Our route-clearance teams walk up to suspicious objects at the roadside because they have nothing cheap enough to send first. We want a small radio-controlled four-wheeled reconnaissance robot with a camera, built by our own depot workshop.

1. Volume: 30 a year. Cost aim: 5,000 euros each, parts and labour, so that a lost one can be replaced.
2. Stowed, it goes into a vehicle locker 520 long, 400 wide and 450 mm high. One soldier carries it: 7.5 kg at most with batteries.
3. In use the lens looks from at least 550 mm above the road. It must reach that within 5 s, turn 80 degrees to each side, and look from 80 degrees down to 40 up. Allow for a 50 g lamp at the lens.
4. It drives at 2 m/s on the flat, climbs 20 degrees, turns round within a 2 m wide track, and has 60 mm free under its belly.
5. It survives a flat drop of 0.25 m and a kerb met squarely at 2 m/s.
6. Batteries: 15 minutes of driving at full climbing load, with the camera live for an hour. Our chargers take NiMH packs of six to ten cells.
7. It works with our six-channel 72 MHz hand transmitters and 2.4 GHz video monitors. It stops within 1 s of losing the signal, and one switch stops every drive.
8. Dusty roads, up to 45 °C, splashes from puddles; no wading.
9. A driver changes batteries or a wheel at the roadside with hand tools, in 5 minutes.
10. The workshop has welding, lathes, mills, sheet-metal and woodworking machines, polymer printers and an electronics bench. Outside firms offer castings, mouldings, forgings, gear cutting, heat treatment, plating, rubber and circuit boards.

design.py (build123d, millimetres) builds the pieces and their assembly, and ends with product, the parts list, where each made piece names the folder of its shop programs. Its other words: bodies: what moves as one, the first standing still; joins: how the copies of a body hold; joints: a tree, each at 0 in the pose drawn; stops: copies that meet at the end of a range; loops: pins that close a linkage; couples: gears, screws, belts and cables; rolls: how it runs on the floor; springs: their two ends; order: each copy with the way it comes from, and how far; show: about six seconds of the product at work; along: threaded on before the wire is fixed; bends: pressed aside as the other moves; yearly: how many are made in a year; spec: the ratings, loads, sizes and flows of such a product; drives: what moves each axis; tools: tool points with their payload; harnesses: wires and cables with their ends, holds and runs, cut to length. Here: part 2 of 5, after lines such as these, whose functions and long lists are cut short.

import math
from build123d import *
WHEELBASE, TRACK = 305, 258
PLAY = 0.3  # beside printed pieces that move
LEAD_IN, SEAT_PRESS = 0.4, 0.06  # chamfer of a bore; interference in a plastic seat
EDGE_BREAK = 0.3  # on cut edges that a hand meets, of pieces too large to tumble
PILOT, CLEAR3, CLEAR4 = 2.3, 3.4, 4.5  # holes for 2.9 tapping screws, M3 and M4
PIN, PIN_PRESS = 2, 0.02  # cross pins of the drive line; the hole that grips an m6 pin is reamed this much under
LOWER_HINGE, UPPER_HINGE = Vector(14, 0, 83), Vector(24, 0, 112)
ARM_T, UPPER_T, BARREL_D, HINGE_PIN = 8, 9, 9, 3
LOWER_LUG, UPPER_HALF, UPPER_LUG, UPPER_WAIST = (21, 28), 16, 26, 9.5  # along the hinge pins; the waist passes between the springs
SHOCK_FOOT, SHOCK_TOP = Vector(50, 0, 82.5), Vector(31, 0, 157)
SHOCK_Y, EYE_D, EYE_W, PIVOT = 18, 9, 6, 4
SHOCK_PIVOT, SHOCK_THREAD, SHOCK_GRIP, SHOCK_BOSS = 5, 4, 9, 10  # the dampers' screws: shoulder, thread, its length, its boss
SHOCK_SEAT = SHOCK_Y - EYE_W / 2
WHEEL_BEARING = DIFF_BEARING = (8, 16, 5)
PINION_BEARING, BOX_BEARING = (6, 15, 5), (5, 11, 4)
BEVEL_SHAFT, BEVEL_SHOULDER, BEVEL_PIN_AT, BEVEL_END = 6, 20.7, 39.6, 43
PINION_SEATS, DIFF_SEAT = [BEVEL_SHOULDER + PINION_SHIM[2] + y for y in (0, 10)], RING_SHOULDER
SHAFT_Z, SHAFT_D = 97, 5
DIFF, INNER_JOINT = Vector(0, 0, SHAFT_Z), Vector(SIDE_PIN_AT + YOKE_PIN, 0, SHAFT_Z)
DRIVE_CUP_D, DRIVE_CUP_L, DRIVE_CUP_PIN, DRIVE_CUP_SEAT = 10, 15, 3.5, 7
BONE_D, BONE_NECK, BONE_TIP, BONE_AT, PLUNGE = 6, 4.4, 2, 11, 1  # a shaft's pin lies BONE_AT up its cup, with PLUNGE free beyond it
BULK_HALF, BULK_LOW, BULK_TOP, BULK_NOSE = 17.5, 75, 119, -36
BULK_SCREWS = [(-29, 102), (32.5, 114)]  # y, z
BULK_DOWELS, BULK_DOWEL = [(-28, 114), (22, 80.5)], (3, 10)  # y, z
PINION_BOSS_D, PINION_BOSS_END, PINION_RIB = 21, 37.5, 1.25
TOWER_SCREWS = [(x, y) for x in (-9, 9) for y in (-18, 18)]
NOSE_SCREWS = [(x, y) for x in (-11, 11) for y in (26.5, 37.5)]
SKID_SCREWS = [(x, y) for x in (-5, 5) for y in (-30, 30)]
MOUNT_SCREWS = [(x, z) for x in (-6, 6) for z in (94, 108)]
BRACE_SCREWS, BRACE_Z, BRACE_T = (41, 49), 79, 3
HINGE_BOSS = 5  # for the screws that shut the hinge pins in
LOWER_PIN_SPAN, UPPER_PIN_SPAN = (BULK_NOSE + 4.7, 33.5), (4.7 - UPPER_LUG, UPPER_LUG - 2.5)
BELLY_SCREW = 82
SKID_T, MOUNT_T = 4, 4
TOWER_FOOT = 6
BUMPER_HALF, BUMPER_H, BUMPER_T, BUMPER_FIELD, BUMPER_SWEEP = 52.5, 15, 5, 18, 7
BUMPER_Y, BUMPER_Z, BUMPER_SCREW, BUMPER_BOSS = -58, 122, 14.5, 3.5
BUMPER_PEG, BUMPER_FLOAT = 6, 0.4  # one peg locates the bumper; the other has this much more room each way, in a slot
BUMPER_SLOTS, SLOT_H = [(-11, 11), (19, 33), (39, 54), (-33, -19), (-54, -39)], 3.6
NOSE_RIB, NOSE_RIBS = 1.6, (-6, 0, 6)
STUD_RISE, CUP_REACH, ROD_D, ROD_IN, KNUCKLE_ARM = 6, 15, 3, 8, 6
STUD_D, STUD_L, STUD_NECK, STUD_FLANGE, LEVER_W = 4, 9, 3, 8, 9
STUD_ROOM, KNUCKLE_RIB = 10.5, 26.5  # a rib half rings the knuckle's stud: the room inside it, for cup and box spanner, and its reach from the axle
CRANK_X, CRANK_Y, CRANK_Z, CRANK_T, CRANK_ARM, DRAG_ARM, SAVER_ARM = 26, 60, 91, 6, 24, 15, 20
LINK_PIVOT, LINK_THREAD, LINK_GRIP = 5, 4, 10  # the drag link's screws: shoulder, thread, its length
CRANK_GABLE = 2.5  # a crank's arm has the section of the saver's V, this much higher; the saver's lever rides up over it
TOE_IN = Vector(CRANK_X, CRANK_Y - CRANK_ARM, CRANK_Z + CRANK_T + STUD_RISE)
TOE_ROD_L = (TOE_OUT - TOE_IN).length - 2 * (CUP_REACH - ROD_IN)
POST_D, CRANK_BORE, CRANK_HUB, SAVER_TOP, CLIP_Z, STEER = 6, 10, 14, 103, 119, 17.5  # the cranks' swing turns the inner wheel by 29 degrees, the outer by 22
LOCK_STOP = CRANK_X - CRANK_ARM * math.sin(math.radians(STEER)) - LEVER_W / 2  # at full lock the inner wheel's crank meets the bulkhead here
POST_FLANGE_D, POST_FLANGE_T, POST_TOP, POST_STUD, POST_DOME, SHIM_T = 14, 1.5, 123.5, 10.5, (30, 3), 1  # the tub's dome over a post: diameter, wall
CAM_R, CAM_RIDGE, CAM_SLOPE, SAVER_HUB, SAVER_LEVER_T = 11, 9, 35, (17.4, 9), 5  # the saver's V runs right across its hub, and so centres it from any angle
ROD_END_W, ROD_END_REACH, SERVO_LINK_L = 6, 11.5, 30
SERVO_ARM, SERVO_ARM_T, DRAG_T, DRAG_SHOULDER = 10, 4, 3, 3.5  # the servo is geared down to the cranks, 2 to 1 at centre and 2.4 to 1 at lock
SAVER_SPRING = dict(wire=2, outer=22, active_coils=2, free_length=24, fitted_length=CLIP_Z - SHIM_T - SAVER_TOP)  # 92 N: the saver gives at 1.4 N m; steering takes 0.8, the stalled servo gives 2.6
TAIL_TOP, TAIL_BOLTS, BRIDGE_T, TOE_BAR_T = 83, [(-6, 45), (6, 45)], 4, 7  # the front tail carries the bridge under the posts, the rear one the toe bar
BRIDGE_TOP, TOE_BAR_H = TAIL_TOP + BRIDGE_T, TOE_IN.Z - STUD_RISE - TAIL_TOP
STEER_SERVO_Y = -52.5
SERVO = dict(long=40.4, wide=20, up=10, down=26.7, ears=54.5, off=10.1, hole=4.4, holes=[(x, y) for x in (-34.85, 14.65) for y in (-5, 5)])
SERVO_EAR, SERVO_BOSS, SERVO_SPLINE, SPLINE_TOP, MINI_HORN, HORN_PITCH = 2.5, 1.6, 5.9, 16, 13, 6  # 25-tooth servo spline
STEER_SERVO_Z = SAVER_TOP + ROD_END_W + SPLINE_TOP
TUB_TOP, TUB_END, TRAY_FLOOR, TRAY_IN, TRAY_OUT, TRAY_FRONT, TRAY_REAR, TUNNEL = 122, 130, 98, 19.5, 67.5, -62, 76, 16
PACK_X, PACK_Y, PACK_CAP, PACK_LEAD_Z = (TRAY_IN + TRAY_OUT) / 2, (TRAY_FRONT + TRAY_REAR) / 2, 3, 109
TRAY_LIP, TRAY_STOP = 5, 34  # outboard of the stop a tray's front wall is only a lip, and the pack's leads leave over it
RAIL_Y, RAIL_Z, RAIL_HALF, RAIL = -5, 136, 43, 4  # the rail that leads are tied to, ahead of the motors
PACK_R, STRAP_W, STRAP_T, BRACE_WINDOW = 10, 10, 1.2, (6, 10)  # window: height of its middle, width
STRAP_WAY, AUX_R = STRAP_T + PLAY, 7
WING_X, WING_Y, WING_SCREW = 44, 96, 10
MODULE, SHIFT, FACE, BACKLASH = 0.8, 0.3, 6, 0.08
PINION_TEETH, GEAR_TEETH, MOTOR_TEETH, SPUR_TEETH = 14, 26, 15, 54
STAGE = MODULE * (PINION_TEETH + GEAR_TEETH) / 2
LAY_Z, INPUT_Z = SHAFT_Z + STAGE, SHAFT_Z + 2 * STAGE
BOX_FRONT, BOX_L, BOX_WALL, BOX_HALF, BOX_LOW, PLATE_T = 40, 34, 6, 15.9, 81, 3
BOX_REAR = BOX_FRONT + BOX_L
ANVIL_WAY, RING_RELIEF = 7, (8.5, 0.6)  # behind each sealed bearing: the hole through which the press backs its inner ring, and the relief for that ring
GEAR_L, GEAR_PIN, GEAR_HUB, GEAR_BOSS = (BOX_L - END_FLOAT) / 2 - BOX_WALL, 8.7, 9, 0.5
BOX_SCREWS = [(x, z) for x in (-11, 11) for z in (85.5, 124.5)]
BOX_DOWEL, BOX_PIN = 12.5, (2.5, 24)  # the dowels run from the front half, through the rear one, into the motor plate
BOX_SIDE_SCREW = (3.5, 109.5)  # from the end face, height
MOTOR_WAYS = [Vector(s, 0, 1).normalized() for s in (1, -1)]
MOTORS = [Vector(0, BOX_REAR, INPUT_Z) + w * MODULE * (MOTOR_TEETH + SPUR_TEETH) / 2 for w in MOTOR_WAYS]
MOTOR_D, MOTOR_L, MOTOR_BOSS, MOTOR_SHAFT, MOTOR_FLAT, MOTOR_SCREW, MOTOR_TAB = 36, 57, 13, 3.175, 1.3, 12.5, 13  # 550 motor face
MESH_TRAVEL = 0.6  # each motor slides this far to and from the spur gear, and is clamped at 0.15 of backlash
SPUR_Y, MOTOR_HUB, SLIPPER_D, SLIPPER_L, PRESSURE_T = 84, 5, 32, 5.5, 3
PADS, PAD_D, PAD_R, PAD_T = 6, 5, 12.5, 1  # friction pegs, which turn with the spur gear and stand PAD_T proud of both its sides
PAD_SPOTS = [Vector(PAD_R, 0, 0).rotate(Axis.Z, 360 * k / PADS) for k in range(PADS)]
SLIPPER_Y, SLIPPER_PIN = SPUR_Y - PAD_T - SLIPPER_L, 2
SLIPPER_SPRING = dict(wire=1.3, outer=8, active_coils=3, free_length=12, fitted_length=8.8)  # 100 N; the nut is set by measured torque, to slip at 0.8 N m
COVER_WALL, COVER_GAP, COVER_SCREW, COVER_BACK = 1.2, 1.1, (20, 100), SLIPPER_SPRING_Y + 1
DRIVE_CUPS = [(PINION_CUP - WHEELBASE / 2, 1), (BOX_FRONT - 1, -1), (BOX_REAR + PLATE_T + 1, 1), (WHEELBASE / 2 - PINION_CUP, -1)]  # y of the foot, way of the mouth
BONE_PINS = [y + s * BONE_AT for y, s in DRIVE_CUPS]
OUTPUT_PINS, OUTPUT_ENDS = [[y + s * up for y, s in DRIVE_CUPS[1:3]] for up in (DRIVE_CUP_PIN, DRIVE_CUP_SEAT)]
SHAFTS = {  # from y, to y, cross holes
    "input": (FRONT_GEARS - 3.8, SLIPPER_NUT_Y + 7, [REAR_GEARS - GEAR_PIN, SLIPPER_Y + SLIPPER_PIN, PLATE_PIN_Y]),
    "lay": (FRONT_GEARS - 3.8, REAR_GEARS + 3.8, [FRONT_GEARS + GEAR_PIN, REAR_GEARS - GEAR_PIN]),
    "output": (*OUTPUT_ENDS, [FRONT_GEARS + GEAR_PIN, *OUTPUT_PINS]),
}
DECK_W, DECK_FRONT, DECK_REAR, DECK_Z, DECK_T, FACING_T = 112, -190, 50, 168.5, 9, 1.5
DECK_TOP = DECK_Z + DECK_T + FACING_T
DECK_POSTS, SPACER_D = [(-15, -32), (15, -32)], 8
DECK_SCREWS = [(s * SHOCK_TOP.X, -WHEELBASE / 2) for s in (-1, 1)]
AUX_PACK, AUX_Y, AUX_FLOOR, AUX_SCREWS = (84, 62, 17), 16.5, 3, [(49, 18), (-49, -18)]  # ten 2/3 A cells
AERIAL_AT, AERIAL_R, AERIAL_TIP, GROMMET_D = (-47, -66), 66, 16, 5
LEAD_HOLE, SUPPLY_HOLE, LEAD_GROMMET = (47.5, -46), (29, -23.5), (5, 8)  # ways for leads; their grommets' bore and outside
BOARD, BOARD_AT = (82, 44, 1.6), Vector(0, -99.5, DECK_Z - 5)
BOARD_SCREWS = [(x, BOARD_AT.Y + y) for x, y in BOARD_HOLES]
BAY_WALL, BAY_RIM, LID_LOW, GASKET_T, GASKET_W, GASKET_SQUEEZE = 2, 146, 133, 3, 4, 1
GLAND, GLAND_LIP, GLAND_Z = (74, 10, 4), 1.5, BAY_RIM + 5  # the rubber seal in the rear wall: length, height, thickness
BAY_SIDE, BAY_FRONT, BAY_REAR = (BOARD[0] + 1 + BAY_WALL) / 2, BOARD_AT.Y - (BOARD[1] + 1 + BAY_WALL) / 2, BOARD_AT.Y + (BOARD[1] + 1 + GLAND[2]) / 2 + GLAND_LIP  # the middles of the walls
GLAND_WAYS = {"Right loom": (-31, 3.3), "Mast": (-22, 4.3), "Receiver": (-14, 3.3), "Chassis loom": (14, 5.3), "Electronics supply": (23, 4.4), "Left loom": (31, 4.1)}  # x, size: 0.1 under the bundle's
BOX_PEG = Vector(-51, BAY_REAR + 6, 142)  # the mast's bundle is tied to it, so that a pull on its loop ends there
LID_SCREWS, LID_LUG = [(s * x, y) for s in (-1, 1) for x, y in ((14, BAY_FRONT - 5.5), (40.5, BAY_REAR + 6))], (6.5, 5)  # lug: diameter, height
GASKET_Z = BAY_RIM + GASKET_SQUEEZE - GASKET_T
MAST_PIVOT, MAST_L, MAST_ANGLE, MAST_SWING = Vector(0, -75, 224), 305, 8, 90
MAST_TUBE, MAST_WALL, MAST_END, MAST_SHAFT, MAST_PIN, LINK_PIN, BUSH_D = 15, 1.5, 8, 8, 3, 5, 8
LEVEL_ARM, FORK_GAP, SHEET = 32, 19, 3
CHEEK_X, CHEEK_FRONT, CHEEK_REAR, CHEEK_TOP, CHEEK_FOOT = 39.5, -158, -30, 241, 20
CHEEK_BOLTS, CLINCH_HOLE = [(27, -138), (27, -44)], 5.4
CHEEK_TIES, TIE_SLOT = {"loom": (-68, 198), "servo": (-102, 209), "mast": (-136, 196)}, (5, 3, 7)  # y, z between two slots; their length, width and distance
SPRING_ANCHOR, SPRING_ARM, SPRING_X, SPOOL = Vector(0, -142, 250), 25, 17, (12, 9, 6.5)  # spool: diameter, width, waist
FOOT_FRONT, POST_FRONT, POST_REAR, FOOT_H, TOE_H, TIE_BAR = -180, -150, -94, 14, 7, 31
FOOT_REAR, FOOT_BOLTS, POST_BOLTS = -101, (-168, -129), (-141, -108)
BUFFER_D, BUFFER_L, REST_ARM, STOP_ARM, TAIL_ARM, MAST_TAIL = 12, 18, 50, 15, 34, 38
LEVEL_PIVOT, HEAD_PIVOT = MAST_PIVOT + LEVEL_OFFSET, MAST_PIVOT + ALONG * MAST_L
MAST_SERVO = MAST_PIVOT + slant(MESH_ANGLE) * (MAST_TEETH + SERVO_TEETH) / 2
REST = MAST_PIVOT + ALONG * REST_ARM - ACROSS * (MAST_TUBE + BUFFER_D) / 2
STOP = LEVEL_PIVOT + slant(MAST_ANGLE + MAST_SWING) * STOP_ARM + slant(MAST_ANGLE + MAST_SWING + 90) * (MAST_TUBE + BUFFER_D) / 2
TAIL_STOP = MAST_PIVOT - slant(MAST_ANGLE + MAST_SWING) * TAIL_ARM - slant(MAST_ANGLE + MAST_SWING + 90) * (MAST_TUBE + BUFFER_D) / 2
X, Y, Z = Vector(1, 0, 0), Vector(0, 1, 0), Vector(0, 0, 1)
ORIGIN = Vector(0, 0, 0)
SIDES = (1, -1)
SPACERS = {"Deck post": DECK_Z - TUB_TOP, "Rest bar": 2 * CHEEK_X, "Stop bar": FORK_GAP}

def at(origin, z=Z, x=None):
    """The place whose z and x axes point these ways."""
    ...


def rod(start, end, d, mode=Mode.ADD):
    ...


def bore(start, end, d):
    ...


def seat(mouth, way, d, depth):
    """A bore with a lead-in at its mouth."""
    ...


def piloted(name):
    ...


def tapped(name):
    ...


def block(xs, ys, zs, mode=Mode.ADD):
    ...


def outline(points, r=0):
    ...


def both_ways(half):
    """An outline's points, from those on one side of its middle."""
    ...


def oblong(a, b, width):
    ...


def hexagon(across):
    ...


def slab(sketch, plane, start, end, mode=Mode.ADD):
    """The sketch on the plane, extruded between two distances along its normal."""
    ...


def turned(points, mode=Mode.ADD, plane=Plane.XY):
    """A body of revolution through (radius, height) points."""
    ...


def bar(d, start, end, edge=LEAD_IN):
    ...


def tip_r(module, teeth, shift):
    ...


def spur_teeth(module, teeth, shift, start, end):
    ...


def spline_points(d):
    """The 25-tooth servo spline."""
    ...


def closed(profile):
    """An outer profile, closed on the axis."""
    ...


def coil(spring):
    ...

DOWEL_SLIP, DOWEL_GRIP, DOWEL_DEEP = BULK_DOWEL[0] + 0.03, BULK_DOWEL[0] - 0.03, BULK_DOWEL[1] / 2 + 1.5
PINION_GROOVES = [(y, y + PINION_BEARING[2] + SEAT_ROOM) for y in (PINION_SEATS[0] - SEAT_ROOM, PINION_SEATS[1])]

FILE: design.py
def bulkhead(screw_hole, dowel_hole):
    """The half of a bulkhead at +x, about the differential's centre."""
    low, top, tail = BULK_LOW - SHAFT_Z, BULK_TOP - SHAFT_Z, TAIL_TOP - SHAFT_Z
    lower, upper = LOWER_HINGE - DIFF, UPPER_HINGE - DIFF
    with BuildPart() as half:
        side = [(BULK_NOSE, low), (54, low), (54, tail), (35, tail), (35, -9.5), (24, -9.5), (24, 12.5), (42, 12.5), (42, top), (BULK_NOSE, top)]
        slab(outline(side, 1.5), Plane.YZ, 0, BULK_HALF)
        rod(Y * 20, Y * PINION_BOSS_END, PINION_BOSS_D)
        block((0, LOCK_STOP), (22, PINION_BOSS_END + 2), (CRANK_Z - SHAFT_Z, CRANK_Z + CRANK_T - SHAFT_Z - 1))  # steering stop
        rod(lower + Y * (BULK_NOSE - HINGE_BOSS), lower + Y * 35.5, BARREL_D + 1)
        rod(upper - Y * (UPPER_LUG + HINGE_BOSS), upper - Y * UPPER_LUG, BARREL_D)
        for s in SIDES:
            slab(oblong((BULK_HALF - 2, upper.Z), (upper.X, upper.Z), BARREL_D), Plane.XZ, *sorted((s * (UPPER_HALF + PLAY), s * UPPER_LUG)))
            block((lower.X - 5.3, BULK_HALF + 3), (s * (LOWER_LUG[0] - PLAY), s * (LOWER_LUG[1] + PLAY)), (low, lower.Z + 6.5), Mode.SUBTRACT)
        block((-20, 0), (0, 40), (-20, 20), Mode.SUBTRACT)
        block((11, 20), (LOWER_LUG[1], PINION_BOSS_END), (lower.Z + 3.8, lower.Z + 6), Mode.SUBTRACT)  # under the toe link's nut
        bore(ORIGIN, X * (DIFF_SEAT - 0.1), 39.6)  # room for the ring gear
        seat(X * (DIFF_SEAT - 0.1), X, DIFF_BEARING[1], DIFF_BEARING[2] + 0.1)
        bore(ORIGIN, X * BULK_HALF, 13.5)
        bore(ORIGIN, Y * (PINION_GROOVES[0][0] - 1), 17)
        bore(ORIGIN, Y * (PINION_BOSS_END + 2), PINION_BEARING[1] - 2 * PINION_RIB)
        for start, end in PINION_GROOVES:
            bore(Y * start, Y * end, PINION_BEARING[1])
        for y, z in BULK_DOWELS:
            bore((0, y, z - SHAFT_Z), (DOWEL_DEEP, y, z - SHAFT_Z), dowel_hole)
        for hinge, start, span in ((lower, BULK_NOSE, LOWER_PIN_SPAN), (upper, -UPPER_LUG, UPPER_PIN_SPAN)):
            bore(hinge + Y * (start - HINGE_BOSS), hinge + Y * (span[1] + 0.2), HINGE_PIN + 0.2)
        for y, z in BULK_SCREWS:
            bore((0, y, z - SHAFT_Z), (BULK_HALF, y, z - SHAFT_Z), screw_hole)
        for x, y in TOWER_SCREWS[2:] + NOSE_SCREWS[2:]:
            bore((x, y, top), (x, y, top - 10.5), PILOT)
        for x, y in SKID_SCREWS[2:]:
            bore((x, y, low), (x, y, low + 9), PILOT)
        bore((*TAIL_BOLTS[1], low), (*TAIL_BOLTS[1], tail), CLEAR4)
        for x, z in MOUNT_SCREWS[2:]:
            bore((x, BULK_NOSE, z - SHAFT_Z), (x, BULK_NOSE + 10.5, z - SHAFT_Z), PILOT)
        for y in BRACE_SCREWS:
            bore((BULK_HALF, y, BRACE_Z - SHAFT_Z), (BULK_HALF - 8.5, y, BRACE_Z - SHAFT_Z), PILOT)
    return half.part


def make_bulkhead_a():
    return bulkhead(CLEAR3, DOWEL_SLIP)


def make_bulkhead_b():
    other = bulkhead(PILOT, DOWEL_GRIP)
    with BuildPart() as half:
        mirror(other, Plane.YZ)
    return half.part


def make_shock_tower():
    x, z, top = SHOCK_TOP.X, SHOCK_TOP.Z - BULK_TOP, DECK_Z - BULK_TOP
    with BuildPart() as tower:
        slab(outline(both_ways([(BULK_HALF, -22), (BULK_HALF, 22)]), 3), Plane.XY, 0, TOWER_FOOT)
        slab(outline(both_ways([(BULK_HALF - 1, 1), (27, 10), (x + 5, z - 6), (x + 5, z + 7)]), 2), Plane.XZ, -5, 5)
        for a in SIDES:
            rod((a * x, -SHOCK_SEAT, z), (a * x, SHOCK_SEAT, z), SHOCK_BOSS)
            rod((a * x, 0, z), (a * x, 0, top), 9)  # body post
            bore((a * x, 0, top), (a * x, 0, top - 11), PILOT)
            for b in SIDES:
                slab(outline([(a * 5, 7), (a * 18, 7), (a * 24, 12), (a * 29, z - 8), (a * 23, z + 3), (a * 5, z + 3)], 2), Plane.XZ, *sorted((b * 1.5, b * 5)), Mode.SUBTRACT)
        for a, b in TOWER_SCREWS:
            bore((a, b, 0), (a, b, TOWER_FOOT), CLEAR3)
        piloted("Shock tower")
    return tower.part


def make_skid():
    with BuildPart() as skid:
        slab(outline([(BULK_NOSE, 0), (BULK_NOSE - 9, 9), (BULK_NOSE - 12, 6), (BULK_NOSE - 2, -SKID_T), (50, -SKID_T), (54, -1.5), (54, 0)]), Plane.YZ, -BULK_HALF + 2, BULK_HALF - 2)
        for s in SIDES:
            block((s * 8.5, s * BULK_HALF), (BULK_NOSE - 13, BULK_NOSE), (0, 10), Mode.SUBTRACT)
        for x in NOSE_RIBS:
            slab(outline([(BULK_NOSE - 11.5, 6), (BULK_NOSE - 12.5, 5), (BULK_NOSE - 3.5, -SKID_T), (BULK_NOSE - 1.5, -SKID_T)]), Plane.YZ, x - NOSE_RIB / 2, x + NOSE_RIB / 2)
        with Locations(*[at((x, y, -SKID_T), -Z) for x, y in SKID_SCREWS]):
            CounterBoreHole(CLEAR3 / 2, 3.1, 2.2, SKID_T)
        with Locations(*TAIL_BOLTS):
            Hole(4.2)
    return skid.part


def bumper_plan(front, back):
    return outline(both_ways([(BUMPER_FIELD, front), (BUMPER_HALF, front + BUMPER_SWEEP), (BUMPER_HALF, back + BUMPER_SWEEP), (BUMPER_FIELD, back)]), 1)


def make_bumper():
    with BuildPart() as bumper:
        slab(bumper_plan(-BUMPER_T, 0), Plane.XY, -BUMPER_H / 2, BUMPER_H / 2)
        for span in BUMPER_SLOTS:
            block(span, (-BUMPER_T, BUMPER_SWEEP), (-SLOT_H / 2, SLOT_H / 2), Mode.SUBTRACT)
        for s in SIDES:
            block((s * (BUMPER_FIELD - 1), s * (BUMPER_FIELD + 1.2)), (-BUMPER_T, -2.5), (-BUMPER_H, BUMPER_H), Mode.SUBTRACT)
            rod((s * BUMPER_SCREW, 0, 0), (s * BUMPER_SCREW, BUMPER_BOSS, 0), BUMPER_PEG)
            bore((s * BUMPER_SCREW, BUMPER_BOSS, 0), (s * BUMPER_SCREW, 0.9 - BUMPER_T, 0), PILOT)
    return bumper.part


RAIL_T = 6


def make_bumper_mount():
    back, low = BULK_NOSE - BUMPER_Y, MOUNT_SCREWS[0][1] - 5 - BUMPER_Z
    with BuildPart() as mount:
        slab(bumper_plan(0, RAIL_T), Plane.XY, -BUMPER_H / 2, BUMPER_H / 2 - 1)
        block((-BULK_HALF + 1, BULK_HALF - 1), (back - MOUNT_T, back), (low, -4))
        block((-10, 10), (RAIL_T - 1, back), (-BUMPER_H / 2, -4))
        for x in (-NOSE_RIB, NOSE_RIB, 1.8 - BULK_HALF, BULK_HALF - 1.8):
            block((x - NOSE_RIB / 2, x + NOSE_RIB / 2), (back - MOUNT_T - 2, back), (low, -4))  # ribs
        for s in SIDES:
            slab(outline([(1, -4), (1, -BUMPER_H / 2), (back - MOUNT_T, low), (back, low), (back, -4)]), Plane.YZ, *sorted((s * 10, s * 13)))
        seat(X * BUMPER_SCREW, Y, BUMPER_PEG + PLAY, BUMPER_BOSS)
        bore(X * BUMPER_SCREW, (BUMPER_SCREW, RAIL_T, 0), CLEAR3)
        slot = [(s * BUMPER_FLOAT - BUMPER_SCREW, 0) for s in SIDES]
        slab(oblong(*slot, BUMPER_PEG + PLAY), Plane.XZ, -BUMPER_BOSS, 0, Mode.SUBTRACT)
        loft([Plane.XZ.offset(-y) * oblong(*slot, BUMPER_PEG + PLAY + 2 * (LEAD_IN - y)) for y in (0, LEAD_IN)], mode=Mode.SUBTRACT)
        slab(oblong(*slot, CLEAR3), Plane.XZ, -RAIL_T, 0, Mode.SUBTRACT)
        for x, z in MOUNT_SCREWS:
            bore((x, back - MOUNT_T, z - BUMPER_Z), (x, back, z - BUMPER_Z), CLEAR3)
    return mount.part


# ---------------------------------------------------------------- steering
def saver_cam(far, crest=0):
    """The section under or over the saver's V, out to the height far."""
    wide, rise = CAM_R + 1, math.tan(math.radians(CAM_SLOPE))
    flank = [(wide, far), (wide, CAM_RIDGE - wide * rise)]
    return outline(both_ways([*flank, (crest, CAM_RIDGE - crest * rise)]) if crest else [*flank, (0, CAM_RIDGE), *[(-x, z) for x, z in reversed(flank)]])


CRANK_HUB_L = CLIP_Z - SHIM_T - CRANK_Z - PLAY


def make_bellcrank():
    with BuildPart() as room:  # for the saver arm
        rod(ORIGIN, Z * (CAM_RIDGE + 1), 2 * (CAM_R + PLAY))
        slab(saver_cam(CAM_RIDGE + 1, 0.5), Plane.XZ, -2 * CAM_R, 2 * CAM_R, Mode.INTERSECT)
    with BuildPart() as crank:
        rod(ORIGIN, Z * CAM_RIDGE, 2 * CAM_R)
        slab(oblong((0, 0), (0, -CRANK_ARM), LEVER_W), Plane.XY, 0, CRANK_T)
        slab(outline(both_ways([(LEVER_W / 2, 1 - CRANK_ARM), (CAM_R - 1, -DRAG_ARM - 3), (CAM_R - 1, 0)])), Plane.XY, 0, LINK_GRIP)
        slab(saver_cam(-CRANK_GABLE), Plane.XZ.shift_origin(Z * CRANK_GABLE), -2 * CAM_R, 2 * CRANK_ARM, Mode.INTERSECT)
        slab(oblong((-CAM_R, -CRANK_ARM), (CAM_R, -CRANK_ARM), STUD_ROOM), Plane.XY, CRANK_T, LINK_GRIP, Mode.SUBTRACT)  # for the toe link
        add(room.part, mode=Mode.SUBTRACT)
        bar(CRANK_HUB, 0, CRANK_HUB_L)
        seat(ORIGIN, Z, CRANK_BORE, CRANK_HUB_L)
        bore((0, -CRANK_ARM, 0), (0, -CRANK_ARM, CRANK_T), STUD_D + 0.1)
        piloted("Bellcrank")
    return crank.part


SLEEVE_FLANGE_T, SLEEVE_TOP = CRANK_Z - BRIDGE_TOP - 0.1, POST_TOP - POST_FLANGE_T - 0.1 - CRANK_Z
SLEEVE_BORE, SLEEVE_R, SAVER_GROOVE = POST_D + 0.03, (CRANK_BORE + SEAT_PRESS) / 2, (8, CLIP_Z - CRANK_Z, 1.1)  # DIN 6799 groove: diameter, place, width
CRANK_SLEEVE = [(6.5, -SLEEVE_FLANGE_T), (6.5, 0), (SLEEVE_R, 0), (SLEEVE_R, SLEEVE_TOP - LEAD_IN), (SLEEVE_R - LEAD_IN, SLEEVE_TOP)]


def make_crank_sleeve():
    """Pressed right through a crank, which lies between its flange and its clip."""
    with BuildPart() as sleeve:
        turned(closed(CRANK_SLEEVE))
        clip_groove(*SAVER_GROOVE)
        seat(-Z * SLEEVE_FLANGE_T, Z, SLEEVE_BORE, SLEEVE_TOP + SLEEVE_FLANGE_T)
    return sleeve.part


def make_saver_arm():
    """About the underside of its crank. Its lever rises beside the spring, and so clears the centre shaft."""
    top, (hub_d, hub_l) = SAVER_TOP - CRANK_Z, SAVER_HUB
    lever = top + ROD_END_W
    with BuildPart() as arm:
        turned([(CAM_R - 1, top - CRANK_T), (CAM_R + 4, top - CRANK_T), (CAM_R + 4, lever + SAVER_LEVER_T), (CAM_R - 1, lever + SAVER_LEVER_T)])
        block((-SAVER_ARM, 0), (-7, 7), (0, lever + SAVER_LEVER_T), Mode.INTERSECT)
        slab(outline([(-CAM_R, 7), (-SAVER_ARM, LEVER_W / 2), (-SAVER_ARM, -LEVER_W / 2), (-CAM_R, -7)]), Plane.XY, lever, lever + SAVER_LEVER_T)
        rod((-SAVER_ARM, 0, lever), (-SAVER_ARM, 0, lever + SAVER_LEVER_T), LEVER_W)
        bore(Z * top, Z * (lever + SAVER_LEVER_T), SAVER_SPRING["outer"] + 1)
        rod(ORIGIN, Z * top, 2 * CAM_R)
        rod(Z * top, Z * (top + hub_l), hub_d)
        slab(saver_cam(-1), Plane.XZ, -CAM_R - PLAY, CAM_R + PLAY, Mode.SUBTRACT)
        bore(ORIGIN, Z * (top + hub_l), CRANK_HUB + 0.4)
        piloted("Saver arm")
    return arm.part


POST_FOOT = BRIDGE_TOP - POST_TOP
POST_TIP, POST_THREAD_END = POST_FOOT - POST_STUD, POST_FOOT - 2.8
CRANK_POST = [(1.5, POST_TIP), (2, POST_TIP + 0.5), (2, POST_FOOT), (POST_D / 2, POST_FOOT), (POST_D / 2, -POST_FLANGE_T), (POST_FLANGE_D / 2, -POST_FLANGE_T), (POST_FLANGE_D / 2, 0)]


def clip_groove(d, start, width):
    turned([(d / 2, start), (d, start), (d, start + width), (d / 2, start + width)], Mode.SUBTRACT)


def make_crank_post():
    with BuildPart() as post:
        turned(closed(CRANK_POST))
        tapped("Crank post")
    return post.part


DRAG_W, DRAG_EYE, DRAG_BORE, DRAG_EYES = 6, 8, LINK_PIVOT + 0.03, [(0, 0), (2 * CRANK_X, 0)]
BRIDGE_BORE, BRIDGE_EYES = PIVOT + 0.03, [(s * CRANK_X, CRANK_Y) for s in SIDES]


def make_steering_bridge():
    """Ties the feet of both posts to each other and to the bulkhead."""
    front = TAIL_BOLTS[0][1] - 6
    with BuildPart() as bridge:
        slab(outline(both_ways([(13, front), (17, CRANK_Y - 8), (CRANK_X + 6.5, CRANK_Y - 6), (CRANK_X + 6.5, CRANK_Y + 6), (CRANK_X - 6, CRANK_Y + 6), (12, CRANK_Y)]), 3), Plane.XY, 0, BRIDGE_T)
        with Locations(*BRIDGE_EYES):
            Hole(BRIDGE_BORE / 2)
        tapped("Steering bridge")
    return bridge.part


def make_drag_link():
    with BuildPart() as link:
        with BuildSketch():
            with Locations((CRANK_X, 0)):
                Rectangle(2 * CRANK_X, DRAG_W)
            with Locations(*DRAG_EYES):
                Circle(DRAG_EYE / 2)
                Circle(DRAG_BORE / 2, mode=Mode.SUBTRACT)
        extrude(amount=DRAG_T)
    return link.part


def make_servo_arm():
    with BuildPart() as arm:
        rod(ORIGIN, Z * SERVO_ARM_T, 12)
        slab(oblong((0, 0), (SERVO_ARM, 0), LEVER_W), Plane.XY, 0, SERVO_ARM_T)
        slab(outline(spline_points(SERVO_SPLINE + 0.04)), Plane.XY, 0, SERVO_ARM_T, Mode.SUBTRACT)
        tapped("Servo arm")
    return arm.part


TOE_BAR_GAP, TOE_BAR_R = 19.5, 2  # the channel that the pinion's cup turns in: half its width, its corners


def toe_bar_plan():
    back = TAIL_BOLTS[0][1] - TOE_IN.Y
    return outline(both_ways([(TOE_BAR_GAP + 1, back - 5), (TOE_BAR_GAP + 1, -5), (CRANK_X + 5, -5), (CRANK_X + 5, back), (TOE_BAR_GAP + 3, back + 7)]), 3.5)


def make_toe_bar():
    with BuildPart() as toe_bar:
        slab(toe_bar_plan(), Plane.XY, 0, TOE_BAR_H)
        slab(outline(both_ways([(TOE_BAR_GAP, TOE_BAR_T), (TOE_BAR_GAP, 2 * TOE_BAR_H)]), TOE_BAR_R), Plane.XZ, -CRANK_X, CRANK_X, Mode.SUBTRACT)
        tapped("Toe bar")
    return toe_bar.part


TOE_THREAD = ROD_IN + 1.5


def make_toe_rod():
    with BuildPart() as toe_rod:
        bar(ROD_D, 0, TOE_ROD_L)
    return toe_rod.part


def make_ball_stud():
    with BuildPart() as stud:
        Sphere(3)
        rod(ORIGIN, -Z * STUD_RISE, STUD_NECK)
        slab(hexagon(5), Plane.XY, -STUD_RISE, 1.8 - STUD_RISE)
        rod(-Z * STUD_RISE, Z * (0.6 - STUD_RISE), STUD_FLANGE)
        rod(-Z * STUD_RISE, -Z * (STUD_RISE + STUD_L), STUD_D)
    return stud.part


def make_ball_cup():
    with BuildPart() as cup:
        Cylinder(4.5, 2.8)
        turned(closed([(1.3, 3.6), (3, 7), (3, CUP_REACH)]), plane=Plane.YZ)
        bore(X * (CUP_REACH - ROD_IN - 0.6), X * CUP_REACH, ROD_D)
        Sphere(3.03, mode=Mode.SUBTRACT)
    return cup.part


def make_rod_end():
    with BuildPart() as eye:
        Cylinder(4.5, 2.8)
        turned(closed([(1.3, 3.4), (2.6, 4.6), (2.6, ROD_END_REACH)]), plane=Plane.YZ)
        bore(X * 4.5, X * ROD_END_REACH, ROD_D)
        Sphere(3.03, mode=Mode.SUBTRACT)
    return eye.part


def make_hollow_ball():
    with BuildPart() as ball:
        Sphere(3)
        Cylinder(2.2, ROD_END_W)
        Hole(1.5)
    return ball.part

# ---------------------------------------------------------------- chassis
def make_tub():
    plan = both_ways([(BULK_HALF, -TUB_END), (BULK_HALF, -122), (36, -122), (42, -100), (42, -86), (TRAY_STOP, -77), (TRAY_STOP, TRAY_REAR), (65, TRAY_REAR), (65, 114), (BULK_HALF, 122), (BULK_HALF, TUB_END)])
    servo_y = STEER_SERVO_Y + SERVO["off"]
    with BuildPart() as tub:
        slab(outline(plan), Plane.XY, BULK_TOP, TUB_TOP)
        block((-RAIL_HALF, RAIL_HALF), (RAIL_Y - RAIL / 2, RAIL_Y + RAIL / 2), (RAIL_Z - RAIL / 2, RAIL_Z + RAIL / 2))
        for s in SIDES:
            block((s * (TRAY_IN - RAIL), s * TRAY_IN), (RAIL_Y - 2 * RAIL, -STRAP_W / 2 - PLAY), (TUB_TOP, RAIL_Z + RAIL / 2))
            rod((s * (RAIL_HALF - 1), RAIL_Y, RAIL_Z), (s * (RAIL_HALF + 1), RAIL_Y, RAIL_Z), RAIL + 2)  # keeps a tie on the rail
            for path in ([(16.3, -128), (16.3, -102)], [(16.3, -120.8), (34.8, -120.8), (39.5, -101)], [(18, -81), (18, -63.5)], [(32.5, -80), (32.5, -63.5)],
                         [(16.3, 128), (16.3, 121), (63.8, 113), (63.8, 80)]):  # stiffening lips
                for a, b in zip(path, path[1:]):
                    slab(oblong((s * a[0], a[1]), (s * b[0], b[1]), 2), Plane.XY, TUB_TOP, TUB_TOP + 3)
            tray = [(TUNNEL, TRAY_FLOOR - 3), (TRAY_OUT, TRAY_FLOOR - 3), (TRAY_OUT + 2, TRAY_FLOOR - 1), (TRAY_OUT + 2, TRAY_FLOOR + TRAY_LIP), (TRAY_OUT - 1, TRAY_FLOOR + TRAY_LIP), (65, TUB_TOP), (TUNNEL, TUB_TOP)]
            slab(outline([(s * x, z) for x, z in tray]), Plane.XZ, -TRAY_REAR - 2.5, 2.5 - TRAY_FRONT)
            block((s * TRAY_IN, s * TRAY_OUT), (TRAY_FRONT, TRAY_REAR), (TRAY_FLOOR, TUB_TOP), Mode.SUBTRACT)
            block((s * TRAY_STOP, s * TRAY_OUT), (TRAY_FRONT - 3, TRAY_FRONT), (TRAY_FLOOR + TRAY_LIP, TUB_TOP), Mode.SUBTRACT)
            for k in range(-2, 3):
                slab(oblong((s * (PACK_X - 10), PACK_Y + 25 * k), (s * (PACK_X + 10), PACK_Y + 25 * k), 12), Plane.XY, TRAY_FLOOR - 3, TRAY_FLOOR, Mode.SUBTRACT)
            for x in (24, 60):
                slab(outline([(TRAY_REAR + 1, TRAY_FLOOR), (108, BULK_TOP - 2), (108, BULK_TOP), (TRAY_REAR + 1, BULK_TOP)]), Plane.YZ, *sorted((s * x, s * (x + 3))))
            with Locations(*[at((s * TRAY_IN, y, BOX_SIDE_SCREW[1]), X * s) for y in (BOX_FRONT + BOX_SIDE_SCREW[0], BOX_REAR - BOX_SIDE_SCREW[0])]):
                CounterSinkHole(CLEAR3 / 2, 3.36, TRAY_IN - TUNNEL, 90)
            block((-SERVO["wide"] / 2, SERVO["wide"] / 2), (servo_y + s * 20, servo_y + s * 29), (BULK_TOP - 3, STEER_SERVO_Z - SERVO_EAR))
        block((-SERVO["wide"] / 2 - PLAY, SERVO["wide"] / 2 + PLAY), (servo_y - SERVO["long"] / 2 - PLAY, servo_y + SERVO["long"] / 2 + PLAY), (TRAY_FLOOR, DECK_Z), Mode.SUBTRACT)
        block((-TUNNEL, TUNNEL), (DRIVE_CUPS[1][0] - DRIVE_CUP_L - 1, COVER_BACK), (TRAY_FLOOR, DECK_Z), Mode.SUBTRACT)
        block((-23, 23), (SPUR_Y - 2, SPUR_Y + FACE + 2), (TRAY_FLOOR, DECK_Z), Mode.SUBTRACT)
        for a, b in SERVO["holes"]:
            bore((b, STEER_SERVO_Y - a, TRAY_FLOOR), (b, STEER_SERVO_Y - a, DECK_Z), PILOT)
        holes = [(x, s * (WHEELBASE / 2 - y)) for x, y in NOSE_SCREWS for s in SIDES]
        holes += [(a * WING_X + b * WING_SCREW, WING_Y) for a in SIDES for b in SIDES]
        for x, y in holes + [(s * COVER_SCREW[0], COVER_SCREW[1]) for s in SIDES]:
            bore((x, y, BULK_TOP), (x, y, TUB_TOP), CLEAR3)
        for s in SIDES:
            post, (dome, wall) = Vector(s * CRANK_X, CRANK_Y - WHEELBASE / 2), POST_DOME
            rod(post + Z * BULK_TOP, post + Z * (POST_TOP + wall), dome)
            bore(post + Z * BULK_TOP, post + Z * (POST_TOP - POST_FLANGE_T), dome - 2 * wall - 1)
            seat(post + Z * (POST_TOP - POST_FLANGE_T), Z, POST_FLANGE_D + PLAY, POST_FLANGE_T)
            bore(post + Z * POST_TOP, post + Z * (POST_TOP + wall), CLEAR3)
        tip = Vector(CRANK_X - SAVER_ARM, CRANK_Y - WHEELBASE / 2)
        slab(oblong(tip - Y * 6, tip + Y * 6, 5), Plane.XY, BULK_TOP, TUB_TOP, Mode.SUBTRACT)  # for the saver's screw, when the saver rides right up
        for x, y in DECK_POSTS:
            bore((x, y, BULK_TOP), (x, y, TUB_TOP), CLEAR4)
            bore((x, y, TRAY_FLOOR - 3), (x, y, BULK_TOP), 7.4)
    return tub.part


def make_centre_skid():
    with BuildPart() as skid:
        block((-BULK_HALF, BULK_HALF), (-BELLY_SCREW, BELLY_SCREW), (-4, 1.5))
        with Locations((0, 0, 1)), GridLocations(16, 30, 2, 5):
            Box(13.5, 27.5, 4, mode=Mode.SUBTRACT)
        for s in SIDES:
            rod((-BULK_HALF, s * BELLY_SCREW, 0), (BULK_HALF, s * BELLY_SCREW, 0), 7.6)
            bore((-BULK_HALF, s * BELLY_SCREW, 0), (BULK_HALF, s * BELLY_SCREW, 0), PILOT)
    return skid.part


def make_brace():
    end, (middle, wide) = WHEELBASE / 2 - BRACE_SCREWS[0] + 4.5, BRACE_WINDOW
    with BuildPart() as brace:
        slab(outline(both_ways([(end, -4), (end, 4), (84, 4), (62, TRAY_FLOOR - 3 - BRACE_Z)]), 2), Plane.XY, 0, BRACE_T)
        for k in range(-2, 3):
            slab(oblong((25 * k - 5, middle), (25 * k + 5, middle), wide), Plane.XY, 0, BRACE_T, Mode.SUBTRACT)
        with Locations(*[(s * (WHEELBASE / 2 - y), 0) for y in BRACE_SCREWS for s in SIDES], (BELLY_SCREW, 0), (-BELLY_SCREW, 0)):
            Hole(CLEAR3 / 2)
    return brace.part


# ---------------------------------------------------------------- gearbox
BOX_DOWEL_GRIP, BOX_DOWEL_SLIP, BOX_DOWEL_DEEP = BOX_PIN[0] - 0.03, BOX_PIN[0] + 0.03, BOX_PIN[1] - PLATE_T - BOX_L / 2 + 1.5
BOX_DOWELS = [(s * BOX_DOWEL, STAGE / 2) for s in SIDES]


def gearbox_half(screw_hole, dowel_hole, dowel_deep):
    """From its end face at z = 0 to the joint; the output shaft is the z axis, and y points up."""
    joint = BOX_L / 2
    with BuildPart() as half:
        slab(outline(both_ways([(BOX_HALF, BOX_LOW - SHAFT_Z), (BOX_HALF, 2 * STAGE - 0.5)]), 4), Plane.XY, 0, joint)
        rod(Y * 2 * STAGE, Y * 2 * STAGE + Z * joint, 17.6)
        for k, teeth in enumerate((GEAR_TEETH, GEAR_TEETH, PINION_TEETH)):
            bore((0, k * STAGE, BOX_WALL), (0, k * STAGE, joint), 2 * tip_r(MODULE, teeth, 0) + 1.4)
        for k in range(3):
            seat((0, k * STAGE, BOX_WALL), -Z, BOX_BEARING[1] - SEAT_PRESS, BOX_BEARING[2])
            bore((0, k * STAGE, 0), (0, k * STAGE, BOX_WALL), ANVIL_WAY)
            bore((0, k * STAGE, BOX_WALL - BOX_BEARING[2] - RING_RELIEF[1]), (0, k * STAGE, BOX_WALL), RING_RELIEF[0])
        for x, z in BOX_SCREWS:
            bore((x, z - SHAFT_Z, 0), (x, z - SHAFT_Z, joint), screw_hole)
        for x, y in BOX_DOWELS:
            bore((x, y, joint - dowel_deep), (x, y, joint), dowel_hole)
        piloted("Gearbox half")
    return half.part


def make_gearbox_front():
    return gearbox_half(PILOT, BOX_DOWEL_GRIP, BOX_DOWEL_DEEP)


def make_gearbox_rear():
    return gearbox_half(CLEAR3, BOX_DOWEL_SLIP, BOX_L / 2)


def make_motor_plate():
    centres = [Vector(m.X, m.Z - SHAFT_Z) for m in MOTORS]
    reach, high = centres[0].X + MOTOR_D / 2, centres[0].Y
    with BuildPart() as plate:
        slab(outline(both_ways([(BOX_HALF - 0.4, BOX_LOW - SHAFT_Z), (BOX_HALF - 0.4, 28), (reach, high - 14), (reach, high + 8), (reach - 10, high + 17)]), 3), Plane.XY, 0, PLATE_T)
        with Locations((0, 0), (0, 2 * STAGE)):
            Hole(3.5)
        with Locations(*[(x, z - SHAFT_Z) for x, z in BOX_SCREWS]):
            Hole(CLEAR3 / 2)
        with Locations(*BOX_DOWELS):
            Hole(BOX_DOWEL_SLIP / 2)
        for centre, w in zip(centres, MOTOR_WAYS):
            slide, aside = Vector(w.X, w.Z) * MESH_TRAVEL, Vector(w.Z, -w.X) * MOTOR_SCREW
            for middle, wide in ((centre, MOTOR_BOSS + 0.2), (centre + aside, CLEAR3), (centre - aside, CLEAR3)):
                slab(oblong(middle - slide, middle + slide, wide), Plane.XY, 0, PLATE_T, Mode.SUBTRACT)
    return plate.part


def make_gear_cover():
    """From the motor plate at z = 0; the input shaft is the z axis, and y points up."""
    floor, deep = TUB_TOP - INPUT_Z, COVER_BACK - BOX_REAR - PLATE_T
    foot = COVER_SCREW[1] - BOX_REAR - PLATE_T

    def round_gears(gap):
        with BuildSketch() as plan:
            Circle(tip_r(MODULE, SPUR_TEETH, -SHIFT) + gap)
            for m in MOTORS:
                add(oblong((0, 0), (m.X, m.Z - INPUT_Z), 2 * (tip_r(MODULE, MOTOR_TEETH, SHIFT) + gap)))
        return plan.sketch

    with BuildPart() as cover:
        slab(round_gears(COVER_GAP + COVER_WALL), Plane.XY, PLAY, deep + COVER_WALL)
        slab(round_gears(COVER_GAP), Plane.XY, 0, deep, Mode.SUBTRACT)
        slab(oblong((0, 0), (0, floor), 11), Plane.XY, 0, foot, Mode.SUBTRACT)  # the slipper's nut stays in reach
        split(bisect_by=Plane(Y * floor, z_dir=Y))
        for s in SIDES:
            x = s * COVER_SCREW[0]
            block((x - 3.4, x + 3.4), (floor, floor + 2), (deep, foot + 4))
            bore((x, floor, foot), (x, floor + 2, foot), CLEAR3)
    return cover.part


def make_gear_pan():
    """Shuts the spur gear in from below; placed like the cover."""
    r, roof = tip_r(MODULE, SPUR_TEETH, -SHIFT) + COVER_GAP, BULK_TOP - INPUT_Z
    deep, foot, trays = [y - BOX_REAR - PLATE_T for y in (COVER_BACK, COVER_SCREW[1], TRAY_REAR + 2.5 + PLAY)]
    with BuildPart() as pan:
        rod(Z * PLAY, Z * (deep + 2), 2 * (r + COVER_WALL))
        for s in SIDES:
            x = s * COVER_SCREW[0]
            block((x - 3.5, x + 3.5), (roof - 8, roof), (deep, foot + 3.5))
            bore((x, roof, foot), (x, roof - 8, foot), PILOT)
            block((s * (TUNNEL - PLAY), s * 2 * r), (-2 * r, 0), (0, trays), Mode.SUBTRACT)
        bore(ORIGIN, Z * deep, 2 * r)
        split(bisect_by=Plane(Y * roof, z_dir=-Y))
    return pan.part


def cross_drilled(name):
    start, end, holes = SHAFTS[name]
    with BuildPart() as shaft:
        bar(SHAFT_D, 0, end - start)
        for y in holes:
            bore((0, -SHAFT_D, y - start), (0, SHAFT_D, y - start), pin_hole(name, y))
    return shaft.part


def pin_hole(name, y):
    """A shaft grips its gears' pins; the drive cups sit on spring pins."""
    return PIN if name == "output" and y in OUTPUT_PINS else PIN - PIN_PRESS


def make_input_shaft():
    return cross_drilled("input")


def make_layshaft():
    return cross_drilled("lay")


def make_output_shaft():
    return cross_drilled("output")


DRIVE_CUP = [(4.2, 0), (4.2, 0.5), (DRIVE_CUP_D / 2, 1.3), (DRIVE_CUP_D / 2, DRIVE_CUP_L)]
DRIVE_CUP_FLOOR, DRIVE_SLOT_FLOOR, DRIVE_SLOT = BONE_AT - BONE_TIP - PLUNGE, BONE_AT - PIN / 2 - PLUNGE, PIN + 0.08


def slotted_cup(shaft):
    with BuildPart() as cup:
        turned(closed(DRIVE_CUP))
        seat(ORIGIN, Z, shaft, DRIVE_CUP_L)
        seat(Z * DRIVE_CUP_L, -Z, BONE_D, DRIVE_CUP_L - DRIVE_CUP_FLOOR)
        block((-DRIVE_CUP_D, DRIVE_CUP_D), (-DRIVE_SLOT / 2, DRIVE_SLOT / 2), (DRIVE_SLOT_FLOOR, DRIVE_CUP_L), Mode.SUBTRACT)
        bore((0, -DRIVE_CUP_D, DRIVE_CUP_PIN), (0, DRIVE_CUP_D, DRIVE_CUP_PIN), PIN)
    return cup.part


def make_drive_cup():
    return slotted_cup(SHAFT_D)


def make_pinion_cup():
    return slotted_cup(BEVEL_SHAFT)


BONE_R = BONE_D / 2 - 0.04
BONE_END = [(math.sqrt(BONE_R ** 2 - BONE_TIP ** 2), -BONE_TIP), (BONE_R, 0), (math.sqrt(BONE_R ** 2 - 1.5 ** 2), 1.5), (BONE_NECK / 2, 2.2), (BONE_NECK / 2, 5), (BONE_D / 2, 6.5)]  # about the ball's middle


def dogbone(length):
    """Its pins lie along x, at z = 0 and this far up."""
    near, far = BONE_END, [(r, length - z) for r, z in reversed(BONE_END)]
    with BuildPart() as shaft:
        with BuildSketch(Plane.XZ):
            with BuildLine():
                ThreePointArc(*near[:3])
                Polyline(*near[2:], *far[:-2])
                ThreePointArc(*far[-3:])
                Polyline(far[-1], (0, far[-1][1]), (0, near[0][1]), near[0])
            make_face()
        revolve(axis=Axis.Z)
        for z in (0, length):
            bore((-BONE_D, 0, z), (BONE_D, 0, z), PIN - PIN_PRESS)
    return shaft.part


def make_front_centre_shaft():
    return dogbone(BONE_PINS[1] - BONE_PINS[0])


def make_rear_centre_shaft():
    return dogbone(BONE_PINS[3] - BONE_PINS[2])


def gear_blank(teeth, shift):
    r = tip_r(MODULE, teeth, shift)
    return [(3.4, 0), (3.4, GEAR_BOSS), (r, GEAR_BOSS), (r, GEAR_BOSS + FACE), (GEAR_HUB / 2, GEAR_BOSS + FACE), (GEAR_HUB / 2, GEAR_L)]


def box_gear(teeth, shift, pin_way):
    with BuildPart() as gear:
        turned(closed(gear_blank(teeth, shift)))
        spur_teeth(MODULE, teeth, shift, GEAR_BOSS, GEAR_BOSS + FACE)
        seat(Z * GEAR_L, -Z, SHAFT_D, GEAR_L)
        bore(Z * GEAR_PIN - pin_way * GEAR_HUB, Z * GEAR_PIN + pin_way * GEAR_HUB, PIN)
    return gear.part


def make_gearbox_pinion():
    return box_gear(PINION_TEETH, SHIFT, X)


def make_gearbox_wheel():
    return box_gear(GEAR_TEETH, -SHIFT, Y)


GEAR_SPACER = (5.2, 6.8, GEAR_L)


def make_gear_spacer():
    return make_ring(*GEAR_SPACER)


MOTOR_PINION = [(5, 0), (5, MOTOR_HUB), (tip_r(MODULE, MOTOR_TEETH, SHIFT), MOTOR_HUB), (tip_r(MODULE, MOTOR_TEETH, SHIFT), MOTOR_HUB + FACE)]


def make_motor_pinion():
    with BuildPart() as pinion:
        turned(closed(MOTOR_PINION))
        spur_teeth(MODULE, MOTOR_TEETH, SHIFT, MOTOR_HUB, MOTOR_HUB + FACE)
        seat(ORIGIN, Z, MOTOR_SHAFT, MOTOR_HUB + FACE)
        tapped("Motor pinion")
    return pinion.part


PAD_HOLE, PAD_L = PAD_D - 0.1, FACE + 2 * PAD_T


def make_spur_gear():
    with BuildPart() as spur:
        rod(ORIGIN, Z * FACE, 2 * tip_r(MODULE, SPUR_TEETH, -SHIFT))
        spur_teeth(MODULE, SPUR_TEETH, -SHIFT, 0, FACE)
        seat(ORIGIN, Z, SHAFT_D + 0.1, FACE)
        with Locations(*PAD_SPOTS):
            Hole(PAD_HOLE / 2)
    return spur.part


SLIPPER_HUB = [(6, 0), (6, SLIPPER_L - 1.5), (SLIPPER_D / 2, SLIPPER_L - 1.5), (SLIPPER_D / 2, SLIPPER_L)]


def make_slipper_hub():
    with BuildPart() as hub:
        turned(closed(SLIPPER_HUB))
        seat(ORIGIN, Z, SHAFT_D, SLIPPER_L)
        bore((0, -7, SLIPPER_PIN), (0, 7, SLIPPER_PIN), PIN)
    return hub.part


def make_slipper_pad():
    with BuildPart() as peg:
        bar(PAD_D, 0, PAD_L, 0.3)
    return peg.part


def make_pressure_plate():
    with BuildPart() as plate:
        rod(ORIGIN, Z * PRESSURE_T, SLIPPER_D)
        Hole((SHAFT_D + PLAY) / 2)
        slab(oblong((0, -6), (0, 6), PIN + PLAY), Plane.XY, 0, PRESSURE_T, Mode.SUBTRACT)  # slides over the cross pin that drives it
    return plate.part


def make_slipper_spring():
    return coil(SLIPPER_SPRING)


def make_saver_spring():
    return coil(SAVER_SPRING)


# ---------------------------------------------------------------- deck and mast
LEAD_HOLES = [*[(s * LEAD_HOLE[0], LEAD_HOLE[1]) for s in SIDES], SUPPLY_HOLE]
DECK_HOLES = {
    CLEAR4: [*DECK_POSTS, *[(s * x, y) for s in SIDES for x, y in CHEEK_BOLTS], *[(0, y) for y in FOOT_BOLTS]],
    CLEAR3: DECK_SCREWS,
    GROMMET_D: [AERIAL_AT],
    2: [*[(x, AUX_Y + y) for x, y in AUX_SCREWS], *BOARD_SCREWS],
    LEAD_GROMMET[1]: LEAD_HOLES,
}


def deck_plan():
    return outline(both_ways([(DECK_W / 2, DECK_FRONT), (DECK_W / 2, DECK_REAR)]), 3)


def make_deck():
    with BuildPart() as deck:
        slab(deck_plan(), Plane.XY, 0, DECK_T)
        for d, spots in DECK_HOLES.items():
            with Locations(*spots):
                Hole(d / 2)
    return deck.part


def make_deck_facing():
    with BuildPart() as facing:
        slab(deck_plan(), Plane.XY, 0, FACING_T)
        chamfer(facing.edges().group_by(Axis.Z)[-1], EDGE_BREAK)
        for d, spots in DECK_HOLES.items():
            with Locations(*[p for p in spots if p not in BOARD_SCREWS]):
                Hole(max(d, CLEAR3) / 2)
    return facing.part


def bay_plan(out):
    """The outline of the board's box, this far outside the middle of its walls."""
    return outline(both_ways([(BAY_SIDE + out, BAY_FRONT - out), (BAY_SIDE + out, BAY_REAR + out)]), max(out + 1, 0))


def lid_lugs(low, top):
    for x, y in LID_SCREWS:
        wall = min(max(y, BAY_FRONT), BAY_REAR)
        rod((x, y, low), (x, y, top), LID_LUG[0])
        block((x - 2.5, x + 2.5), (y, wall), (low, top))


def make_board_box():
    long, high, thick = GLAND
    roof, lips = DECK_Z - BAY_WALL, [BAY_REAR + s * (thick / 2 + GLAND_LIP) for s in SIDES]
    with BuildPart() as box:
        slab(bay_plan(BAY_WALL / 2), Plane.XY, BAY_RIM, DECK_Z)
        slab(bay_plan(-BAY_WALL / 2), Plane.XY, BAY_RIM, roof, Mode.SUBTRACT)
        block((-BAY_SIDE, BAY_SIDE), lips, (BAY_RIM, BAY_RIM + high + BAY_WALL))
        lid_lugs(BAY_RIM, BAY_RIM + high)
        turned(closed([(2.5, -4), (2.5, 2.5), (3, 2.5), (3, 4)]), plane=Plane(BOX_PEG, z_dir=-X))
        slab(outline([(2.5, -3), (6.5, -3), (6.5, 5), (9, 5), (9, 13), (5, 13), (2.5, 8)]), Plane(BOX_PEG, X, -Y), -3, 3)
        block((-long / 2, long / 2), (BAY_REAR - thick / 2, BAY_REAR + thick / 2), (BAY_RIM, BAY_RIM + high), Mode.SUBTRACT)  # pocket for the leads' seal
        block((2 - long / 2, long / 2 - 2), lips, (BAY_RIM, BAY_RIM + high - GLAND_LIP), Mode.SUBTRACT)
        for x, y in LID_SCREWS:
            bore((x, y, BAY_RIM), (x, y, BAY_RIM + high), PILOT)
        for x, y in BOARD_SCREWS:
            rod((x, y, BOARD_AT.Z), (x, y, roof), 6.5)
            bore((x, y, BOARD_AT.Z), (x, y, DECK_Z), CLEAR3)
    return box.part


def make_box_lid():
    with BuildPart() as lid:
        slab(bay_plan(BAY_WALL / 2), Plane.XY, LID_LOW, GASKET_Z)
        slab(bay_plan(GASKET_W / 2), Plane.XY, GASKET_Z - BAY_WALL, GASKET_Z)
        lid_lugs(BAY_RIM - LID_LUG[1], GASKET_Z)
        slab(bay_plan(-BAY_WALL / 2), Plane.XY, LID_LOW + BAY_WALL, GASKET_Z, Mode.SUBTRACT)
        for x, y in LID_SCREWS:
            rod((x, y, GASKET_Z), (x, y, BAY_RIM), LID_LUG[0])  # stops, which set the gasket's squeeze
            bore((x, y, LID_LOW), (x, y, BAY_RIM), CLEAR3)
    return lid.part


def make_box_gasket():
    with BuildPart() as gasket:
        slab(bay_plan(GASKET_W / 2), Plane.XY, 0, GASKET_T)
        slab(bay_plan(-GASKET_W / 2), Plane.XY, 0, GASKET_T, Mode.SUBTRACT)
    return gasket.part


def make_lead_seal():
    """Grips each sleeved lead where it leaves the box; the lid keeps it in its pocket."""
    with BuildPart() as seal:  # a knife cut from each hole to the edge lets it over the plugged leads; the cuts are not drawn
        with BuildSketch():
            Rectangle(*GLAND[:2])
            for x, d in GLAND_WAYS.values():
                with Locations((x, 0)):
                    Circle(d / 2, mode=Mode.SUBTRACT)
        extrude(amount=GLAND[2])
    return seal.part


def spacer(name):
    with BuildPart() as post:
        bar(SPACER_D, 0, SPACERS[name])
        tapped(name)
    return post.part


def make_deck_post():
    return spacer("Deck post")


def make_rest_bar():
    return spacer("Rest bar")


def make_stop_bar():
    return spacer("Stop bar")


def make_buffer():
    return make_ring(SPACER_D, BUFFER_D, BUFFER_L)


def make_pack_tray():
    x, y = AUX_PACK[0] / 2 + PLAY, AUX_PACK[1] / 2 + PLAY
    with BuildPart() as tray:
        case((2 * x + 4, 2 * y + 4, AUX_FLOOR + 5), 2)
        for a, b in AUX_SCREWS:
            slab(oblong((a / 2, b), (a, b), 9), Plane.XY, 0, 2)
            bore((a, b, 0), (a, b, 2), CLEAR3)
        block((-x, x), (-y, y), (AUX_FLOOR, AUX_FLOOR + 5), Mode.SUBTRACT)
        way = (-STRAP_W / 2 - 0.5, STRAP_W / 2 + 0.5)  # for the strap, under the floor and up both sides
        block((-x, x), way, (0, STRAP_WAY), Mode.SUBTRACT)
        for s in SIDES:
            block((s * AUX_PACK[0] / 2, s * (x + 2)), way, (0, AUX_FLOOR + 5), Mode.SUBTRACT)
    return tray.part


def angle_section(toe, heel, top, t):
    """Sheet bent up by 90 degrees at a radius of its thickness: it lies from x = toe, and stands from x = heel to heel + t."""
    with BuildSketch() as section:
        Polygon((toe, 0), (heel + t, 0), (heel + t, top), (heel, top), (heel, t), (toe, t), align=None)
        fillet(section.vertices().sort_by_distance((heel + t, 0, 0))[0], 2 * t)
        fillet(section.vertices().sort_by_distance((heel, t, 0))[0], t)
    return section.sketch


CHEEK_SERVO_HOLES = [MAST_SERVO + Vector(0, a - MAST_PIVOT.Y, b - DECK_TOP) for a, b in SERVO["holes"]]


def cheek():
    """The cheek at +x: its inner face is x = 0, and the mast's pivot stands over the origin."""
    front, rear, top, pivot = CHEEK_FRONT - MAST_PIVOT.Y, CHEEK_REAR - MAST_PIVOT.Y, CHEEK_TOP - DECK_TOP, Z * (MAST_PIVOT.Z - DECK_TOP)
    servo, rest = MAST_SERVO - MAST_PIVOT + pivot - Y * SERVO["off"], REST - MAST_PIVOT + pivot
    with BuildPart() as plate:
        slab(angle_section(CHEEK_FOOT - CHEEK_X, 0, top, SHEET), Plane.XZ, -rest.Y - 7, -front)
        slab(outline([(front, -9), (rear, -9), (rear, 14), (rest.Y + 7, rest.Z - 7), (rest.Y + 7, rest.Z + 6), (16, top), (front, top)], 3), Plane.YZ, -CHEEK_X, SHEET, Mode.INTERSECT)
        block((-1, SHEET), (servo.Y - SERVO["long"] / 2 - 0.25, servo.Y + SERVO["long"] / 2 + 0.25), (servo.Z - SERVO["wide"] / 2 - 0.25, top), Mode.SUBTRACT)  # standard servo
        bore(pivot, pivot + X * SHEET, MAST_SHAFT + 2)
        for centre in (rest, TAIL_STOP - MAST_PIVOT + pivot):
            bore(centre, centre + X * SHEET, CLEAR4)
        for x, y in CHEEK_BOLTS:
            bore((x - CHEEK_X, y - MAST_PIVOT.Y, 0), (x - CHEEK_X, y - MAST_PIVOT.Y, SHEET), CLINCH_HOLE)
        x, y = DECK_SCREWS[1]
        bore((x - CHEEK_X, y - MAST_PIVOT.Y, 0), (x - CHEEK_X, y - MAST_PIVOT.Y, SHEET), CLEAR3)
        for hole in CHEEK_SERVO_HOLES:
            bore(hole, hole + X * SHEET, CLEAR3)
        with BuildSketch(Plane.YZ):
            with Locations(*[(y - MAST_PIVOT.Y, z - DECK_TOP) for y, z in CHEEK_TIES.values()]), GridLocations(0, TIE_SLOT[2], 1, 2):
                SlotOverall(*TIE_SLOT[:2])
        extrude(amount=SHEET, mode=Mode.SUBTRACT)
    return plate.part


def make_left_cheek():
    blank = cheek()
    with BuildPart() as plate:
        add(blank)
        tapped("Left cheek")
    return plate.part


def make_right_cheek():
    other = cheek()
    with BuildPart() as plate:
        mirror(other, Plane.YZ)
    return plate.part


def make_nut_plate():
    """Behind a mast servo's ear, so that its screws go in from outside the cheek."""
    with BuildPart() as plate:
        case((8, 18, SHEET), 2)
        tapped("Nut plate")
    return plate.part


def make_mast_foot():
    with BuildPart() as foot:
        block((-FORK_GAP / 2, FORK_GAP / 2), (FOOT_FRONT - POST_FRONT, 0), (0, TOE_H))
        block((-FORK_GAP / 2, FORK_GAP / 2), (0, FOOT_REAR - POST_FRONT), (0, FOOT_H))
        for y in POST_BOLTS:
            bore((-FORK_GAP, y - POST_FRONT, FOOT_H / 2), (FORK_GAP, y - POST_FRONT, FOOT_H / 2), CLEAR4)
        tapped("Mast foot")
    return foot.part


def on_post(point):
    return point.Y - POST_FRONT, point.Z - DECK_TOP


POST_SEATS = [(on_post(LEVEL_PIVOT), LINK_PIN - PIN_PRESS), (on_post(SPRING_ANCHOR), PIVOT + 0.03)]


def make_post_plate():
    wide, stop = POST_REAR - POST_FRONT, on_post(STOP)
    with BuildPart() as plate:
        slab(outline([(0, 0), (wide, 0), (wide, stop[1] - 9), (stop[0] + 4, stop[1] + 6), (stop[0] - 6, stop[1] + 6), (0, stop[1] - 1)], 3), Plane.XY, 0, SHEET)
        for low, front, rear in ((18, TIE_BAR - 3, TIE_BAR - 3), (TIE_BAR + 3, 60, 54)):  # windows, with a bar for cable ties between them
            slab(outline([(11, low), (wide - 11, low), (wide - 11, rear), (11, front)], 3), Plane.XY, 0, SHEET, Mode.SUBTRACT)
        with Locations(stop, *[(y - POST_FRONT, FOOT_H / 2) for y in POST_BOLTS]):
            Hole(CLEAR4 / 2)
        for centre, d in POST_SEATS:
            with Locations(centre):
                Hole(d / 2)
    return plate.part
